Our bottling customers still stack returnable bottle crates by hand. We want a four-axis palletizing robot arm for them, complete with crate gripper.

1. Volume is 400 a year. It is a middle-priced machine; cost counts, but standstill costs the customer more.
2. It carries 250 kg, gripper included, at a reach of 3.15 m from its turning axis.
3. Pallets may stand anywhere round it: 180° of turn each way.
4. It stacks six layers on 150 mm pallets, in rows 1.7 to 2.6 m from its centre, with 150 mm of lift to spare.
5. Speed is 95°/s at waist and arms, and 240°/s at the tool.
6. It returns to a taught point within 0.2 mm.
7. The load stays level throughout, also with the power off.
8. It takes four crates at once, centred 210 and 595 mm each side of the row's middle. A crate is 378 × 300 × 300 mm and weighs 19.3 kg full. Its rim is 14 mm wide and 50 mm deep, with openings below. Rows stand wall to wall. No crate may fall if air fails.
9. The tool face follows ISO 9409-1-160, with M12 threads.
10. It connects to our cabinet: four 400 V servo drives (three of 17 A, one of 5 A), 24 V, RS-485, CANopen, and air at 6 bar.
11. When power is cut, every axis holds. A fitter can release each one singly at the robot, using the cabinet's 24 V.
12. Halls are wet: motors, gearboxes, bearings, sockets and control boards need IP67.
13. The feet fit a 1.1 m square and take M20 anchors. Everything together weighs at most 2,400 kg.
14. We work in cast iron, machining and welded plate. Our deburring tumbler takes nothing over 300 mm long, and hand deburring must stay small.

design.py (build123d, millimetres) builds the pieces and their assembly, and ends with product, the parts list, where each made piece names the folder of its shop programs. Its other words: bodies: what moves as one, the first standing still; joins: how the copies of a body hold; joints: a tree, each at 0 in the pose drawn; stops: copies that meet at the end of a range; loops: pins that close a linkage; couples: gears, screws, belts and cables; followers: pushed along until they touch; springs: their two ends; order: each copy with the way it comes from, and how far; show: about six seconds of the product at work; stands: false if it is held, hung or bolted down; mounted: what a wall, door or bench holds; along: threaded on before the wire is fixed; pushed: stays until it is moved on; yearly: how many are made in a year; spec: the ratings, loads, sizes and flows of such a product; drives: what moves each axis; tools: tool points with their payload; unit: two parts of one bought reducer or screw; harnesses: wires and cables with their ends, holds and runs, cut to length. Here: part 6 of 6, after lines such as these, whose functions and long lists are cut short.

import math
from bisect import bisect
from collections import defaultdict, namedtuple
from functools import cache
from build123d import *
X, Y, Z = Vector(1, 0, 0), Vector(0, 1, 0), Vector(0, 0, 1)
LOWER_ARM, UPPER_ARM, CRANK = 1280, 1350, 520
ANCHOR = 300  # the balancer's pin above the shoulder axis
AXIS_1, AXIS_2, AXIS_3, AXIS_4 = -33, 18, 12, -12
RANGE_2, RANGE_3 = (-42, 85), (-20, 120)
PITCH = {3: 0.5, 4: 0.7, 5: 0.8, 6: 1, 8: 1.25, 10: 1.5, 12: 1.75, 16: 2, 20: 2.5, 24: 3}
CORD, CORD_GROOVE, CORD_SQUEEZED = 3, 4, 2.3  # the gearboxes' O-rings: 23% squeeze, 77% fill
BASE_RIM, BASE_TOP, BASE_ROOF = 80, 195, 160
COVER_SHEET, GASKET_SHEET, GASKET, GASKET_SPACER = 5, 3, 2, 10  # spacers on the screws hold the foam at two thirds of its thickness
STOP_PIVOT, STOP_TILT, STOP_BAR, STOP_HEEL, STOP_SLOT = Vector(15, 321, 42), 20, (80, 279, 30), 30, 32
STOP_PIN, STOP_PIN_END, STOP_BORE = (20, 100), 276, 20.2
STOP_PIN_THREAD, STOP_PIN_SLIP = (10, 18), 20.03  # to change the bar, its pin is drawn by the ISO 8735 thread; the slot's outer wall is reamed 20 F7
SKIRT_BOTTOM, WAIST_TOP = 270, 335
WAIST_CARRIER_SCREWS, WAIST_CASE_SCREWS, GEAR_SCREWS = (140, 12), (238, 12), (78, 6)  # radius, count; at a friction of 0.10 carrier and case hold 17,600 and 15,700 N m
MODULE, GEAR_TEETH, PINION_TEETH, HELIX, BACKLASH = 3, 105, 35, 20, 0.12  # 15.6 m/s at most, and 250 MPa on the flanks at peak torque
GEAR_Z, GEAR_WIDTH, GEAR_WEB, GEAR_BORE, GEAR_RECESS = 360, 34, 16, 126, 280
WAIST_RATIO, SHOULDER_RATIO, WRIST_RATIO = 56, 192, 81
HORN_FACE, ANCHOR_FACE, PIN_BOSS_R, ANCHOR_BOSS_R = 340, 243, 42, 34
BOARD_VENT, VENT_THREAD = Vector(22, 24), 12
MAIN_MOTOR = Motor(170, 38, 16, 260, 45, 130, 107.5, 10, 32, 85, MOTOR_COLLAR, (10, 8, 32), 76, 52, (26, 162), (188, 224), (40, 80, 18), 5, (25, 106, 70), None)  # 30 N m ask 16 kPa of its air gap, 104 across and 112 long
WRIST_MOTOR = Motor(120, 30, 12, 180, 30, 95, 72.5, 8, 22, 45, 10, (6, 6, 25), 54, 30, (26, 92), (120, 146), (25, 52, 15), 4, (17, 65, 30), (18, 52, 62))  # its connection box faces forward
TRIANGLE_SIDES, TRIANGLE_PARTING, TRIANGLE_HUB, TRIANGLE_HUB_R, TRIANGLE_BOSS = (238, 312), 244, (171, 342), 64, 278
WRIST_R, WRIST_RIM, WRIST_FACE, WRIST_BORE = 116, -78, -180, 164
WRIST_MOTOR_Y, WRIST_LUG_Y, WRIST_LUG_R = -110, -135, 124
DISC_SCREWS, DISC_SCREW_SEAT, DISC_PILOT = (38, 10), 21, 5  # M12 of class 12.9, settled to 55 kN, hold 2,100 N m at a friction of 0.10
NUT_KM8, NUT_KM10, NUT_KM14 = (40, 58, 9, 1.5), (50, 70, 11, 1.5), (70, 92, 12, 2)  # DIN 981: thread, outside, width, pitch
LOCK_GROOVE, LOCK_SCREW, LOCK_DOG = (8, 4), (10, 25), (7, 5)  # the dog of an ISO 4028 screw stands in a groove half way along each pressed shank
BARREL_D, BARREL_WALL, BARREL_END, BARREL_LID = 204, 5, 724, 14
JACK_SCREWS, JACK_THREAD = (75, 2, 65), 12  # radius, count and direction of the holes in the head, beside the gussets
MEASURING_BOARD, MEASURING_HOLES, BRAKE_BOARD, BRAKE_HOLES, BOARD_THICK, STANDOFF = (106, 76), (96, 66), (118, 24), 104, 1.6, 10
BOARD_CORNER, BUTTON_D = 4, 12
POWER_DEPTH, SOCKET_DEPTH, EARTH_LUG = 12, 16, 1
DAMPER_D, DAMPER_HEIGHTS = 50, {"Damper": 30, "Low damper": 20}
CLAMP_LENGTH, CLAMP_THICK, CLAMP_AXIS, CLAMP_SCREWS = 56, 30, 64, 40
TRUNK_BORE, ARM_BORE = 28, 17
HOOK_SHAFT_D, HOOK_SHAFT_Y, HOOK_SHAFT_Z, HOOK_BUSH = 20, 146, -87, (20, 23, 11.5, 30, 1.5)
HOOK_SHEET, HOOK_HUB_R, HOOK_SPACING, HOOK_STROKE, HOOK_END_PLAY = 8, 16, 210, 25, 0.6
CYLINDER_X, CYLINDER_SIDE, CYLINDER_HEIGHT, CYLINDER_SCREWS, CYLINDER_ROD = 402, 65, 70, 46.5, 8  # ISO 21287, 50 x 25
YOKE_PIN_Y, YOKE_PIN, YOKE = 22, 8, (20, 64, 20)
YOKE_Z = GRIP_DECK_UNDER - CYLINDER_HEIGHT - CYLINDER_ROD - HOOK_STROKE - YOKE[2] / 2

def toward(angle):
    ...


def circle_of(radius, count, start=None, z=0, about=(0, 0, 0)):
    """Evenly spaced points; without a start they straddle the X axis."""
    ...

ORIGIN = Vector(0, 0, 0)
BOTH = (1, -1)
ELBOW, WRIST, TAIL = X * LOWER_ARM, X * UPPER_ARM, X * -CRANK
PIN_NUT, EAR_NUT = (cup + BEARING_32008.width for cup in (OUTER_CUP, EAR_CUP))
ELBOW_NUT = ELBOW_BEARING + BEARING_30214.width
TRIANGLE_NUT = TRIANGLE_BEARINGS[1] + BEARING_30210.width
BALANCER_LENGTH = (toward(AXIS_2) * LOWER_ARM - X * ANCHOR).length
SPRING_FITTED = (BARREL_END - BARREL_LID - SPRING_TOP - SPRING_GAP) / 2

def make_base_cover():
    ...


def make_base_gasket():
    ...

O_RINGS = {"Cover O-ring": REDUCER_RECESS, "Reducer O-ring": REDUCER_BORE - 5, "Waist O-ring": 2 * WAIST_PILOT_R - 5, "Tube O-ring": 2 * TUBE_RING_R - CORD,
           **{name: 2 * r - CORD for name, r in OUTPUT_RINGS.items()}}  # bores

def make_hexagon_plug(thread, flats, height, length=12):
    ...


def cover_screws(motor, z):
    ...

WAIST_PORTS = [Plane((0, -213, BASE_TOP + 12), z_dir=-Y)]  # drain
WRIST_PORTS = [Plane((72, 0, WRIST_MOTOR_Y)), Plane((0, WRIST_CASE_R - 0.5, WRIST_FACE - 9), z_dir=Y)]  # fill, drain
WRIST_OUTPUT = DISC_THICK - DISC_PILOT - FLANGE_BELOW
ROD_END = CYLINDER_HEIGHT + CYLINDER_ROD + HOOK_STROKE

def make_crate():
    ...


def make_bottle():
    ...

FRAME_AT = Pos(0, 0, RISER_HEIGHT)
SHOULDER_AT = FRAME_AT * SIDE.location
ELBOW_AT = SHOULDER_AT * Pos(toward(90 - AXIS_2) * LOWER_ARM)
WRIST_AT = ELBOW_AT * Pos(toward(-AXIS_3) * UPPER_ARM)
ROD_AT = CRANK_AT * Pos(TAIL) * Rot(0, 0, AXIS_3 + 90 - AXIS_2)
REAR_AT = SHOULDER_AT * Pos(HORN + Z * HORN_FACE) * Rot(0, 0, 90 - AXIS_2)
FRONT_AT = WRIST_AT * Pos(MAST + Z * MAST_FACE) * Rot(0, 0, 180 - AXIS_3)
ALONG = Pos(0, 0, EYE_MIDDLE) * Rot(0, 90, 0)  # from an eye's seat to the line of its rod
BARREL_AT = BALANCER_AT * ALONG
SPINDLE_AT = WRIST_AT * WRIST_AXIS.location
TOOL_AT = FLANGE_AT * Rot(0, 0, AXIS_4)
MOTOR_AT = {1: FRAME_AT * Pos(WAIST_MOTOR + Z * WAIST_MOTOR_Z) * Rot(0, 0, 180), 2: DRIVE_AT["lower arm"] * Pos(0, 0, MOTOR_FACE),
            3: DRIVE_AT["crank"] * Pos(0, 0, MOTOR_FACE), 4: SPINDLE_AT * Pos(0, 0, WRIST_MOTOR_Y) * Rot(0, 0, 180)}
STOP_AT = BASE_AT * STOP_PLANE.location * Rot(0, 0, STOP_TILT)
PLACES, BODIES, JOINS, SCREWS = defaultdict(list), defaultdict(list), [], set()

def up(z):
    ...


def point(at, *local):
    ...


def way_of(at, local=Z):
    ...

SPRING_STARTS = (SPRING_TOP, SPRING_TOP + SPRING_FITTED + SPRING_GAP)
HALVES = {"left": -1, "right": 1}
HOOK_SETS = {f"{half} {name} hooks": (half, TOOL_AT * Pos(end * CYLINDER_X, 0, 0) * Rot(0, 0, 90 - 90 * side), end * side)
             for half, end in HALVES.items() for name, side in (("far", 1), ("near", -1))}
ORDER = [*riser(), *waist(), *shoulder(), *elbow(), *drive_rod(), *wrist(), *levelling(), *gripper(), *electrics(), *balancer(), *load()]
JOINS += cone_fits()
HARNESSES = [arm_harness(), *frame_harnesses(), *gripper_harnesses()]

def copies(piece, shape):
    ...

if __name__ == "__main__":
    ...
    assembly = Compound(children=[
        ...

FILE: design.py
        *copies("Vent plug", make_hexagon_plug(VENT_THREAD, 17, 8, COVER_SHEET)),  # Vent plug
        *copies("Base gasket", make_base_gasket()),  # Base gasket
        *copies("Base cover", make_base_cover()),  # Base cover
        *copies("Crate", make_crate()),  # Crate
        *copies("Bottle", make_bottle()),  # Bottle
    ])


# ================================================================ The product

WHITE, YELLOW, STEEL, ALUMINIUM, STAINLESS, RUBBER = "#e4e5e7 paint", "#f0a818 paint", "steel", "aluminium", "stainless steel", "black rubber"
MADE = {
    ("mild steel S235", YELLOW): ["Riser plate", "Riser rim", "Riser leg", "Riser rib", "Riser foot"],
    ("ductile iron", WHITE): ["Base", "Frame", "Gearbox cover", "Lower arm", "Crank", "Drive rod", "Upper arm"],
    ("aluminium A356", WHITE): ["Triangle", "Wrist housing"],
    ("cast steel", WHITE): ["Rod eye"],
    ("structural steel S355", WHITE): ["Rear levelling rod", "Front levelling rod", "Barrel", "Barrel head", "Barrel gusset", "Barrel foot", "Drawbar end"],
    ("structural steel S355", "satin chrome"): ["Drawbar"],
    ("structural steel S355", "grey paint"): ["Stop bar", "Cable bar"],
    ("structural steel S355", STEEL): ["Spring plate", "Spring seat ring", "Cable tube", "Cup spacer"],
    ("alloy steel 42CrMo4", STEEL): ["Link pin", "Wrist pin", "Right elbow shaft", "Left elbow shaft", "Guide sleeve", "Centre gear", "Pinion"],
    ("alloy steel 42CrMo4", WHITE): ["Rod pin", "Rod sleeve"],
    ("alloy steel 42CrMo4", "blackened steel"): ["Tool disc"],
    ("spring steel", "blackened steel"): ["Outer spring", "Inner spring"],
    ("phosphor bronze", "bronze"): ["Drawbar bush"],
    ("acetal (POM)", "white plastic"): ["Thrust washer", "Spring guide", "Guide block"],
    ("aluminium 6061-T6", WHITE): ["Pivot cap", "Wrist cap", "Triangle cap", "Elbow ring"],
    ("mild steel S235", WHITE): ["Connector plate", "Base cover", "Board cover"],
    ("mild steel S235", "black paint"): ["Button plate", "Button guard", "Stop cover"],
    ("foam", RUBBER): ["Connector gasket", "Base gasket", "Board gasket", "Button gasket"],  # closed-cell CR
    ("FR4", "green"): ["Measuring board", "Brake board"],
    ("aluminium 6061-T6", ALUMINIUM): ["Gripper deck", "Deck shield", "Side plate", "Cross plate", "Rail", "Rest pad", "Centring boss"],
    ("stainless steel 304", STAINLESS): ["Tray", "Guard", "Hook shaft", "Hook", "Hook lever", "Shaft collar", "Yoke", "Centring comb"],
}


def male(d, pitch, start, end):
    return {"male": True, "d": d, "pitch": pitch, "from": [0, 0, start], "to": [0, 0, end]}


def females(d, points, depth, pitch=None, way=Z):
    return [{"male": False, "d": d, "pitch": pitch or PITCH[d], "from": list(p), "to": list(p + way * depth)} for p in points]


def port_threads(ports):
    return [thread for port in ports for thread in females(10, [port.origin], -11, 1, port.z_dir)]


def nut_thread(nut, z):
    return male(nut[0], nut[3], z - 1, z + nut[2] + 1.75)


def bought(name, grams, finish=STEEL, material="steel", threads=()):
    return {"bought": name, "grams": grams, "finish": finish, "material": material, **({"threads": list(threads)} if threads else {})}


def motor_pieces(kind, motor, name, grams):
    parts = ("housing", "cover", "stator", "rotor", "brake", "resolver", "bearing outer ring", "bearing inner ring")
    pieces = {f"{kind} motor {part}": bought(name, mass) for part, mass in zip(parts, grams)}
    pieces[f"{kind} motor housing"].update(finish=WHITE, material="aluminium", threads=females(motor.cover_screw, cover_screws(motor, motor.length - motor.cover), -12))
    pieces[f"{kind} motor cover"].update(finish=WHITE, material="aluminium")
    pieces[f"{kind} motor stator"].update(finish="copper")
    pieces[f"{kind} motor rotor"].update(threads=females(motor.screw, [Z * -motor.shaft_length], 24))
    return {**pieces, f"{kind} motor key": bought("parallel key DIN6885 A {} x {} x {}, steel C45".format(*motor.key), math.prod(motor.key) // 135),
            f"{kind} motor O-ring": {"bought": f"ORING {motor.spigot + 6}x2"}}


def bearing_pieces(piece, rings, name, grams):
    return {f"{piece} {part}": bought(name, mass, "ground steel", "bearing steel 100Cr6") for part, mass in zip(rings, grams)}


WAIST_REDUCER = f"hollow two-stage cycloidal reducer with main bearings, {WAIST_RATIO}:1, 4900 N m, 12250 peak"
SHOULDER_REDUCER = f"two-stage cycloidal reducer with main bearings, {SHOULDER_RATIO}:1, 4900 N m, 12250 peak"
WRIST_REDUCER = f"two-stage cycloidal reducer with main bearings and motor flange, {WRIST_RATIO}:1, 780 N m"
FEED_THROUGH = "through-bore slip ring with rotary air union, 5 x 4 A at 24 V, 10 bar"
AIR_CYLINDER = "compact air cylinder ISO 21287 50 x 25 with a position sensor for both ends, 1178 N at 6 bar"
SCREW_CLASSES = {(12, 30): 12.9, (12, 45): 10.9, (12, 50): 12.9, (16, 60): 10.9}  # those that pass a drive's torque by friction
TAPER, RINGS = ("cup", "cone"), ("outer ring", "inner ring")
PIECES = {
    **{name: {"folder": name.lower().replace(" ", "_"), "material": material, "finish": finish} for (material, finish), names in MADE.items() for name in names},
    # Every screw and stud goes in with an anaerobic locker, which also seals a thread that is tapped through
    **{f"Screw M{size}x{length}": {"bought": f"ISO4762 M{size}x{length} class {SCREW_CLASSES.get((size, length), 8.8)}"} for size, length in sorted(SCREWS)},
    "Screw M24x70": bought("socket cap screw M24 x 70, class 12.9", 390, "blackened steel", threads=[male(24, PITCH[24], 0, -70)]),

    "Screw M16x160": bought("socket cap screw M16 x 160, class 12.9", 280, "blackened steel", threads=[male(16, PITCH[16], -116, -160)]),
    **motor_pieces("Main", MAIN_MOTOR, "AC servo motor 400 V 6.5 kW, 30 N m at 17 A, 75 peak, 3200 rpm at most, with shaft seal, resolver, thermistor and 24 V 55 N m spring brake; socket M23 5 + PE", (4200, 700, 9500, 8900, 3200, 200, 170, 200)),
    **motor_pieces("Wrist", WRIST_MOTOR, "AC servo motor 400 V 2 kW, 6.5 N m at 5 A, 17 peak, 4500 rpm at most, with shaft seal, resolver, thermistor and 24 V 9 N m spring brake; socket M17 3 + PE", (1500, 250, 2700, 1400, 1100, 250, 60, 70)),
    "Waist reducer case": bought(WAIST_REDUCER, 52000, WHITE, threads=port_threads(WAIST_PORTS)),
    "Waist reducer carrier": bought(WAIST_REDUCER, 72000, threads=females(16, circle_of(*WAIST_CARRIER_SCREWS, z=BASE_TOP), 30)),
    "Waist reducer input": bought(WAIST_REDUCER, 8500, threads=females(10, circle_of(*GEAR_SCREWS, z=GEAR_Z), -20)),
    "Shoulder reducer case": bought(SHOULDER_REDUCER, 23000), "Shoulder reducer carrier": bought(SHOULDER_REDUCER, 34000), "Shoulder reducer input": bought(SHOULDER_REDUCER, 900),
    "Wrist reducer case": bought(WRIST_REDUCER, 7000, WHITE, threads=females(8, circle_of(WRIST_MOTOR.circle, 4, z=WRIST_MOTOR_Y), -16) + port_threads(WRIST_PORTS)),
    "Wrist reducer carrier": bought(WRIST_REDUCER, 7000, threads=females(12, circle_of(*DISC_SCREWS, z=WRIST_OUTPUT), 24)), "Wrist reducer input": bought(WRIST_REDUCER, 250),
    **bearing_pieces("Bearing 32008", TAPER, "taper roller bearing 32008, 40 x 68 x 19", (90, 190)),
    **bearing_pieces("Bearing 30210", TAPER, "taper roller bearing 30210, 50 x 90 x 21.75", (180, 360)),
    **bearing_pieces("Bearing 30214", TAPER, "taper roller bearing 30214, 70 x 125 x 26.25", (410, 840)),
    **bearing_pieces("Crank bearing", RINGS, "sealed ball bearing 6020, 100 x 150 x 24", (550, 700)),
    **bearing_pieces("Rod bearing", RINGS, "sealed spherical roller bearing 22210, 50 x 90 x 28", (290, 410)),
    **{f"Lock nut {name}": bought(f"self-locking slotted shaft nut, sizes of DIN 981 {name}", grams, threads=females(nut[0], [ORIGIN], nut[2], nut[3]))
       for name, nut, grams in (("KM8", NUT_KM8, 85), ("KM10", NUT_KM10, 140), ("KM14", NUT_KM14, 240))},
    "Circlip": {**bought("bore circlip DIN 472 68 x 2.5", 18, "blackened steel", "spring steel"), "flexible": True},
    **{piece: bought(f"rotary shaft seal {size}, type A, nbr", grams, RUBBER, "rubber") for piece, size, grams in (
        ("Pivot seal", "50 x 68 x 8", 28), ("Triangle seal", "60 x 90 x 10", 70), ("Elbow seal", "80 x 100 x 10", 62),
        ("Elbow outer seal", "60 x 80 x 8", 38), ("Tube seal", "100 x 120 x 12", 90))},
    **{piece: {"bought": f"ORING {bore}x{CORD}"} for piece, bore in O_RINGS.items()},
    "Drawbar wiper": bought("metal-cased rod wiper seal 80 x 90 x 7, nbr", 30, RUBBER, "rubber"),
    "Washer M16": bought("hardened washer 17 x 28 x 3, 45 HRC", 9, "blackened steel"),
    "Washer M12": bought("hardened washer DIN 6340 13 x 35 x 5", 32, "blackened steel"),
    "Stop pin": bought("hardened pull dowel pin ISO 8735 20 x 100", 230, threads=females(STOP_PIN_THREAD[0], [Z * STOP_PIN[1]], -STOP_PIN_THREAD[1])),
    "Disc dowel": bought("hardened diamond locating pin 10 x 24", 12),
    "Lock screw": bought("set screw with dog point ISO 4028 M10 x 25, 45H", 11, "blackened steel", threads=[male(LOCK_SCREW[0], PITCH[LOCK_SCREW[0]], LOCK_SCREW[1], LOCK_DOG[1])]),
    "Grease nipple": bought("grease nipple DIN 71412 A M6", 3, WHITE, threads=[male(6, PITCH[6], 0, -5.5)]),
    "Vent plug": bought("membrane vent plug M12 x 1.5, IP68", 3, "black plastic", "PA6", [male(VENT_THREAD, 1.5, 0, -COVER_SHEET)]),
    "Jack plug": bought("threaded protection plug M12 with flange", 2, "light grey", "PA6", [male(JACK_THREAD, PITCH[JACK_THREAD], 0, -10)]),
    "Earth bar": bought("brass earth bar with eight screw terminals for 6 mm2", 80, "brass", "brass"),
    "Buffer": bought("polyurethane buffer block 90 x 28 x 35, 95 Shore A, on a steel plate 8 thick", 230, "light grey", "TPU"),
    "Waist fill plug": bought("taper screw plug DIN906 M20x1.5", 20, WHITE, threads=[male(20, 1.5, 0, -10)]),
    "Oil plug": bought("taper screw plug DIN906 M10x1", 4, WHITE, threads=[male(10, 1, 0, -8)]),
    "Washer M24": bought("hardened washer ISO 7089 M24, 25 x 44 x 4", 32, "blackened steel"),
    "Gasket spacer": bought("steel spacer washer 6.4 x 10 x 2", 1),
    "Earth screw": bought("earthing screw M6 x 12 with serrated flange, DIN 6921", 6, "brass", "brass", [male(6, PITCH[6], 0, -12)]),
    "Pinion washer": bought("shaft end washer 10.5 x 45 x 4", 47),
    "Fill plug": bought("screw plug DIN908 M20x1.5 with sealing ring", 42, WHITE, threads=[male(20, 1.5, 0, -14)]),
    "Drain plug": bought("magnetic quick-drain plug M20x1.5 with sealing ring", 110, "blackened steel", threads=[male(20, 1.5, 0, -12)]),
    "Breather": bought("gearbox breather plug M12x1.5", 45, WHITE, threads=[male(12, 1.5, 0, -12)]),
    **{piece: bought(f"polyurethane buffer {DAMPER_D} x {height}, 95 Shore A, with steel plate and stud M10", 44 + 2 * height, "light grey", "TPU", [male(10, PITCH[10], 0, -14)])
       for piece, height in DAMPER_HEIGHTS.items()},
    "Trunk clamp": bought(f"two-part cable clamp block for {TRUNK_BORE} mm, with spacer and cover plate", 120, "black plastic", "PP"),
    "Arm clamp": bought(f"two-part cable clamp block for {ARM_BORE} mm, with brass inserts in its foot", 90, "black plastic", "PA6", females(6, [Y * side * CLAMP_SCREWS / 2 for side in BOTH], 13)),
    "Tie mount": bought("screw-in cable tie mount with stud M6", 2, "black plastic", "PA6", [male(6, PITCH[6], 0, -10)]),
    "Cable gland": bought("brass EMC cable gland M16 x 1.5 with screen contact, IP68", 24, "nickel", "brass", [male(16, 1.5, 0, -8)]),
    "Lead gland": bought("brass cable gland M12 x 1.5", 14, "nickel", "brass", [male(12, 1.5, 0, -8)]),
    "Power socket": bought("heavy-duty bulkhead socket size 16 B, 12 x 40 A and leading earth, 690 V, potted, with flange gasket and screen clamp", 290, ALUMINIUM, "aluminium"),
    "Signal socket": bought("circular panel socket M23, 8 pins, 8 A", 60, "nickel", "brass", [male(25, 1.5, 0, -SOCKET_DEPTH)]),
    "Tool socket": bought("circular panel socket M12, 5 pins, 4 A", 22, "nickel", "brass", [male(16, 1.5, 0, -SOCKET_DEPTH)]),
    "Air socket": bought("push-in bulkhead fitting for 6 mm hose", 22, "nickel", "brass", [male(16, 1.5, 0, -SOCKET_DEPTH)]),
    **{f"Panel nut M{d}": bought(f"hex lock nut M{d}x{pitch}", grams, "nickel", "brass", females(d, [ORIGIN], 3.5, pitch)) for d, pitch, grams in ((12, 1, 2), (16, 1.5, 3), (25, 1.5, 8))},
    "Standoff": bought("tapped weld stud M3, 5 x 10, ISO 13918 IT", 1, material="mild steel S235", threads=females(3, [Z * STANDOFF], -6)),
    "Brake button": bought("sealed push button 12 mm with board pins, 24 V 3 A, IP67", 5, "black plastic", "brass", [male(BUTTON_D, 1, 0, -COVER_SHEET - STANDOFF)]),
    "Battery": bought("primary lithium battery pack 3.6 V 7.7 Ah in a hard case with lugs, with protection fuse, diode and lead", 70, "blue plastic", "ABS"),
    "Feed-through stator": bought(FEED_THROUGH, 2900, ALUMINIUM, "aluminium"), "Feed-through rotor": bought(FEED_THROUGH, 3000, ALUMINIUM, "aluminium"),
    "Input box": bought("CANopen fieldbus input box 24 V with an M12 bus socket and M8 inputs, IP67", 1400, STAINLESS, "stainless steel"),
    "Valve terminal": bought("CANopen fieldbus valve terminal 24 V with bistable 5/2 valves, inputs, regulator, inlet check valve and pressure switch", 2200, ALUMINIUM, "aluminium"),
    "Crate sensor": bought("optical proximity sensor M8, 24 V, range 10 mm, with lead", 12, "nickel", "brass", [male(8, 1, 0, -6)]),
    "Air cylinder body": bought(AIR_CYLINDER, 593, ALUMINIUM, "aluminium"), "Air cylinder rod": bought(AIR_CYLINDER, 140, STAINLESS, "stainless steel", females(10, [Z * ROD_END], -18)),
    "Hook bush": bought("flanged composite bush 20 x 23 x 11.5, flange 30", 12, "bronze", "bronze"),
    "Yoke pin": bought("shoulder screw 8 x 10, M6, ISO 7379, 12.9", 11, "blackened steel", threads=[male(6, PITCH[6], -2.6, -11)]),
    "Torque pin": bought("shoulder screw 10 x 16, M8, ISO 7379, 12.9", 24, "blackened steel", threads=[male(8, PITCH[8], -2.6, -13)]),
    "Rest pin": bought("slotted spring pin ISO 8752 8 x 60, heavy duty", 14, STAINLESS, "stainless steel"),
    "Tool dowel": {"bought": "ISO2338 12x32"}, "Feed-through dowel": {"bought": "ISO2338 6x24"}, "Washer M8": {"bought": "ISO7089 M8"},
    "Crate": {**bought("bottle crate for 20 bottles", 1900, "#1b4450 plastic", "HDPE"), "prop": True},
    "Bottle": {**bought("beer bottle 0.5 l, full", 870, "#24140c plastic", "glass"), "prop": True},
}
for painted_with_the_arm in ("M4x40", "M5x55", "M6x25", "M8x25", "M8x40", "M10x35", "M12x45"):
    PIECES[f"Screw {painted_with_the_arm}"]["finish"] = WHITE
PIECES["Link pin"]["threads"] = [nut_thread(NUT_KM8, PIN_NUT)]
PIECES["Wrist pin"]["threads"] = [nut_thread(NUT_KM8, EAR_NUT)]
PIECES["Right elbow shaft"]["threads"] = [nut_thread(NUT_KM14, ELBOW_NUT), nut_thread(NUT_KM10, TRIANGLE_NUT)]
PIECES["Left elbow shaft"]["threads"] = [nut_thread(NUT_KM14, ELBOW_NUT), nut_thread(NUT_KM8, ANCHOR_FACE + PIN_NUT)]


def hinge(name, on, moves, at, axis=Y, **more):
    return {"name": name, "type": "hinge", "on": on, "moves": moves, "at": point(at), "axis": list(axis), **more}


def slide(name, on, moves, at, **more):
    return {"name": name, "type": "slide", "on": on, "moves": moves, "at": point(at), "axis": way_of(at), **more}


def pose(a1=AXIS_1, a2=AXIS_2, a3=AXIS_3, a4=AXIS_4):
    return {"axis 1": a1 - AXIS_1, "axis 2": a2 - AXIS_2, "axis 3": a3 - AXIS_3, "axis 4": a4 - AXIS_4}


BALANCER_STROKE = [(toward(a) * LOWER_ARM - X * ANCHOR).length - BALANCER_LENGTH for a in (0, RANGE_2[1])]

product = {
    "name": "Four-axis palletizing robot, 250 kg, 3.15 m, with crate gripper",
    "yearly": 400,
    "pieces": PIECES,
    "bodies": BODIES,
    "joins": JOINS,
    # The linkage keeps 20 to 160 degrees between the arms, so axes 2 and 3 each reach their ends with the other one set to suit, and the gripper crosswise.
    "joints": [
        hinge("axis 1", "base", "frame", FRAME_AT * up(SKIRT_BOTTOM), Z, range=[-180 - AXIS_1, 180 - AXIS_1]),
        hinge("axis 2", "frame", "lower arm", SHOULDER_AT, range=[a - AXIS_2 for a in RANGE_2], after={"axis 3": 15 - AXIS_3, "axis 4": 90 - AXIS_4}),
        hinge("axis 3", "frame", "crank", SHOULDER_AT, range=[a - AXIS_3 for a in RANGE_3], after={"axis 2": 50 - AXIS_2, "axis 4": 90 - AXIS_4}),
        hinge("elbow", "lower arm", "upper arm", ELBOW_AT),
        hinge("crank pin", "crank", "drive rod", ROD_AT),
        hinge("triangle pivot", "upper arm", "triangle", ELBOW_AT * up(TRIANGLE_PARTING)),
        hinge("horn pin", "frame", "rear rod", REAR_AT * ALONG),
        hinge("wrist pivot", "upper arm", "wrist", WRIST_AT),
        hinge("mast pin", "wrist", "front rod", FRONT_AT * ALONG),
        hinge("axis 4", "wrist", "tool", SPINDLE_AT * up(WRIST_FACE), Z, range=[-300 - AXIS_4, 300 - AXIS_4]),
        hinge("balancer eye", "upper arm", "barrel", BARREL_AT),
        slide("balancer", "barrel", "drawbar", BARREL_AT * up(BARREL_END), range=BALANCER_STROKE),
        slide("spring guide", "barrel", "spring guide", BARREL_AT * up(SPRING_STARTS[1]), range=[stroke / 2 for stroke in BALANCER_STROKE]),
        hinge("centre gear", "frame", "centre gear", FRAME_AT * up(SKIRT_BOTTOM), Z),
        hinge("stop bar", "base", "stop bar", STOP_AT, way_of(STOP_AT), range=[-2 * STOP_TILT, 0]),
        *[hinge(f"rotor {axis}", "frame" if axis < 4 else "wrist", f"rotor {axis}", at, way_of(at)) for axis, at in MOTOR_AT.items()],
        *[slide(f"{half} grip", "tool", f"{half} piston", TOOL_AT * Pos(end * CYLINDER_X, 0, YOKE_Z), range=[0, HOOK_STROKE]) for half, end in HALVES.items()],
        *[hinge(body, "tool", body, at * Pos(0, HOOK_SHAFT_Y, HOOK_SHAFT_Z), way_of(at, X)) for body, (_, at, _) in HOOK_SETS.items()],
    ],
    "stops": [{"joint": f"{half} grip", "at": at, "between": [f"Air cylinder rod-{k + 1}", f"Air cylinder body-{k + 1}"]} for k, half in enumerate(HALVES) for at in (0, HOOK_STROKE)]
    + [{"joint": "stop bar", "at": at, "between": ["Stop bar-1", "Base-1"]} for at in (-2 * STOP_TILT, 0)],
    "followers": [{"joint": "stop bar", "between": ["Stop bar-1", "Frame-1"], "pushed": True}],
    "loops": [
        {"between": ["drive rod", "upper arm"], "at": point(ROD_AT, ELBOW), "axis": list(Y)},
        {"between": ["rear rod", "triangle"], "at": point(REAR_AT * ALONG, 0, 0, LOWER_ARM), "axis": list(Y)},
        {"between": ["front rod", "triangle"], "at": point(FRONT_AT * ALONG, 0, 0, UPPER_ARM), "axis": list(Y)},
        {"between": ["drawbar", "frame"], "at": point(BARREL_AT, 0, 0, BALANCER_LENGTH), "axis": list(Y)},
        *[{"between": [body, f"{half} piston"], "type": "slot", "at": point(at, (YOKE[0] + HOOK_SHEET + 2) / 2, YOKE_PIN_Y, YOKE_Z), "axis": way_of(at, X), "along": way_of(at, Y)}
          for body, (half, at, _) in HOOK_SETS.items()],
    ],
    "couples": [
        {"follows": "centre gear", "drive": "axis 1", "ratio": WAIST_RATIO, "between": ["Waist reducer input-1", "Waist reducer carrier-1"], "unit": True},
        {"follows": "rotor 1", "drive": "centre gear", "ratio": -GEAR_TEETH / PINION_TEETH, "between": ["Pinion-1", "Centre gear-1"]},
        {"follows": "rotor 2", "drive": "axis 2", "ratio": SHOULDER_RATIO, "between": ["Shoulder reducer input-1", "Shoulder reducer carrier-1"], "unit": True},
        {"follows": "rotor 3", "drive": "axis 3", "ratio": -SHOULDER_RATIO, "between": ["Shoulder reducer input-2", "Shoulder reducer carrier-2"], "unit": True},
        {"follows": "rotor 4", "drive": "axis 4", "ratio": WRIST_RATIO, "between": ["Wrist reducer input-1", "Wrist reducer carrier-1"], "unit": True},
        # No gearing: the guide floats between two equal spring packs, and so makes half of the stroke
        {"follows": "spring guide", "drive": "balancer", "ratio": 0.5, "between": ["Spring guide-1", "Spring plate-1"]},
    ],
    "springs": [{"copy": f"{spring}-{k + 1}", "from": [first, point(BARREL_AT, 0, 0, z)], "to": [second, point(BARREL_AT, 0, 0, z + SPRING_FITTED)]}
                for spring in ("Outer spring", "Inner spring") for k, (z, first, second) in enumerate(zip(SPRING_STARTS, ("drawbar", "spring guide"), ("spring guide", "barrel")))],
    # Rated: the motor's torque x the ratio x 0.85. Peak: 2.5 times that. The cylinders: their pull at 3 and at 6 bar.
    # Axis 4's drive is limited to 8 N m at the motor, so that its reducer bears no more than 780 N m when it brakes.
    # While they brake, the drives of axes 1 to 3 are limited to 61, 54 and 54 N m at the motor, for their reducers' 12,250.
    # With 250 kg, axis 3 holds 5,100 N m at most, and axis 2, after the balancer, 4,000; the levelling rods take the wrist's own moment. Each brake holds 10,500.
    "drives": [
        *[{"joint": f"axis {k}", "by": [f"Main motor stator-{k}", f"Main motor rotor-{k}"], "rated": rated, "peak": 2.5 * rated, "speed": 95, "brake": True}
          for k, rated in ((1, 4280), (2, 4890), (3, 4890))],
        {"joint": "axis 4", "by": ["Wrist motor stator-1", "Wrist motor rotor-1"], "rated": 440, "peak": 550, "speed": 240, "brake": True},
        *[{"joint": f"{half} grip", "by": [f"Air cylinder body-{k + 1}", f"Air cylinder rod-{k + 1}"], "rated": 530, "peak": 1050, "speed": 200} for k, half in enumerate(HALVES)],
    ],
    "tools": [{"on": "Tool disc-1", "at": point(TOOL_AT), "payload_kg": 250}],  # gripper and crates are part of it
    "harnesses": HARNESSES,
    "order": ORDER,
    "show": [
        {"move": pose(a2=6, a3=-8), "seconds": 1},
        {"move": pose(65, 20, 5, 80), "seconds": 1.5},
        {"move": pose(65, 56, 52, 80), "seconds": 1.2},
        {"move": {"left grip": HOOK_STROKE, "right grip": HOOK_STROKE}, "seconds": 0.4},
        {"move": {"left grip": 0, "right grip": 0}, "seconds": 0.4},
        {"move": pose(65, 20, 5, 80), "seconds": 1.2},
        {"move": pose(), "seconds": 1.5},
    ],
    "stands": False,
    "mounted": [f"Riser foot-{k}" for k in (1, 2, 3, 4)],
    # 1,650 kg of robot; the riser at 365, the gripper at 85 and four full crates at 77 are estimates. It works inside a fence.
    # IP67 holds for motors, gearboxes, bearings, sockets and the boards' room; base and arms are open, and every live core in them has its sheath and screen
    "spec": {"grams": 2177000, "volts": 400, "watts": 3000, "ip": 67, "mates": [["Tool disc-1", "PCD 160"]],
             "loads": [{"on": "Tool disc-1", "newtons": 2450, "way": list(-Z), "at": point(TOOL_AT)}]},
}
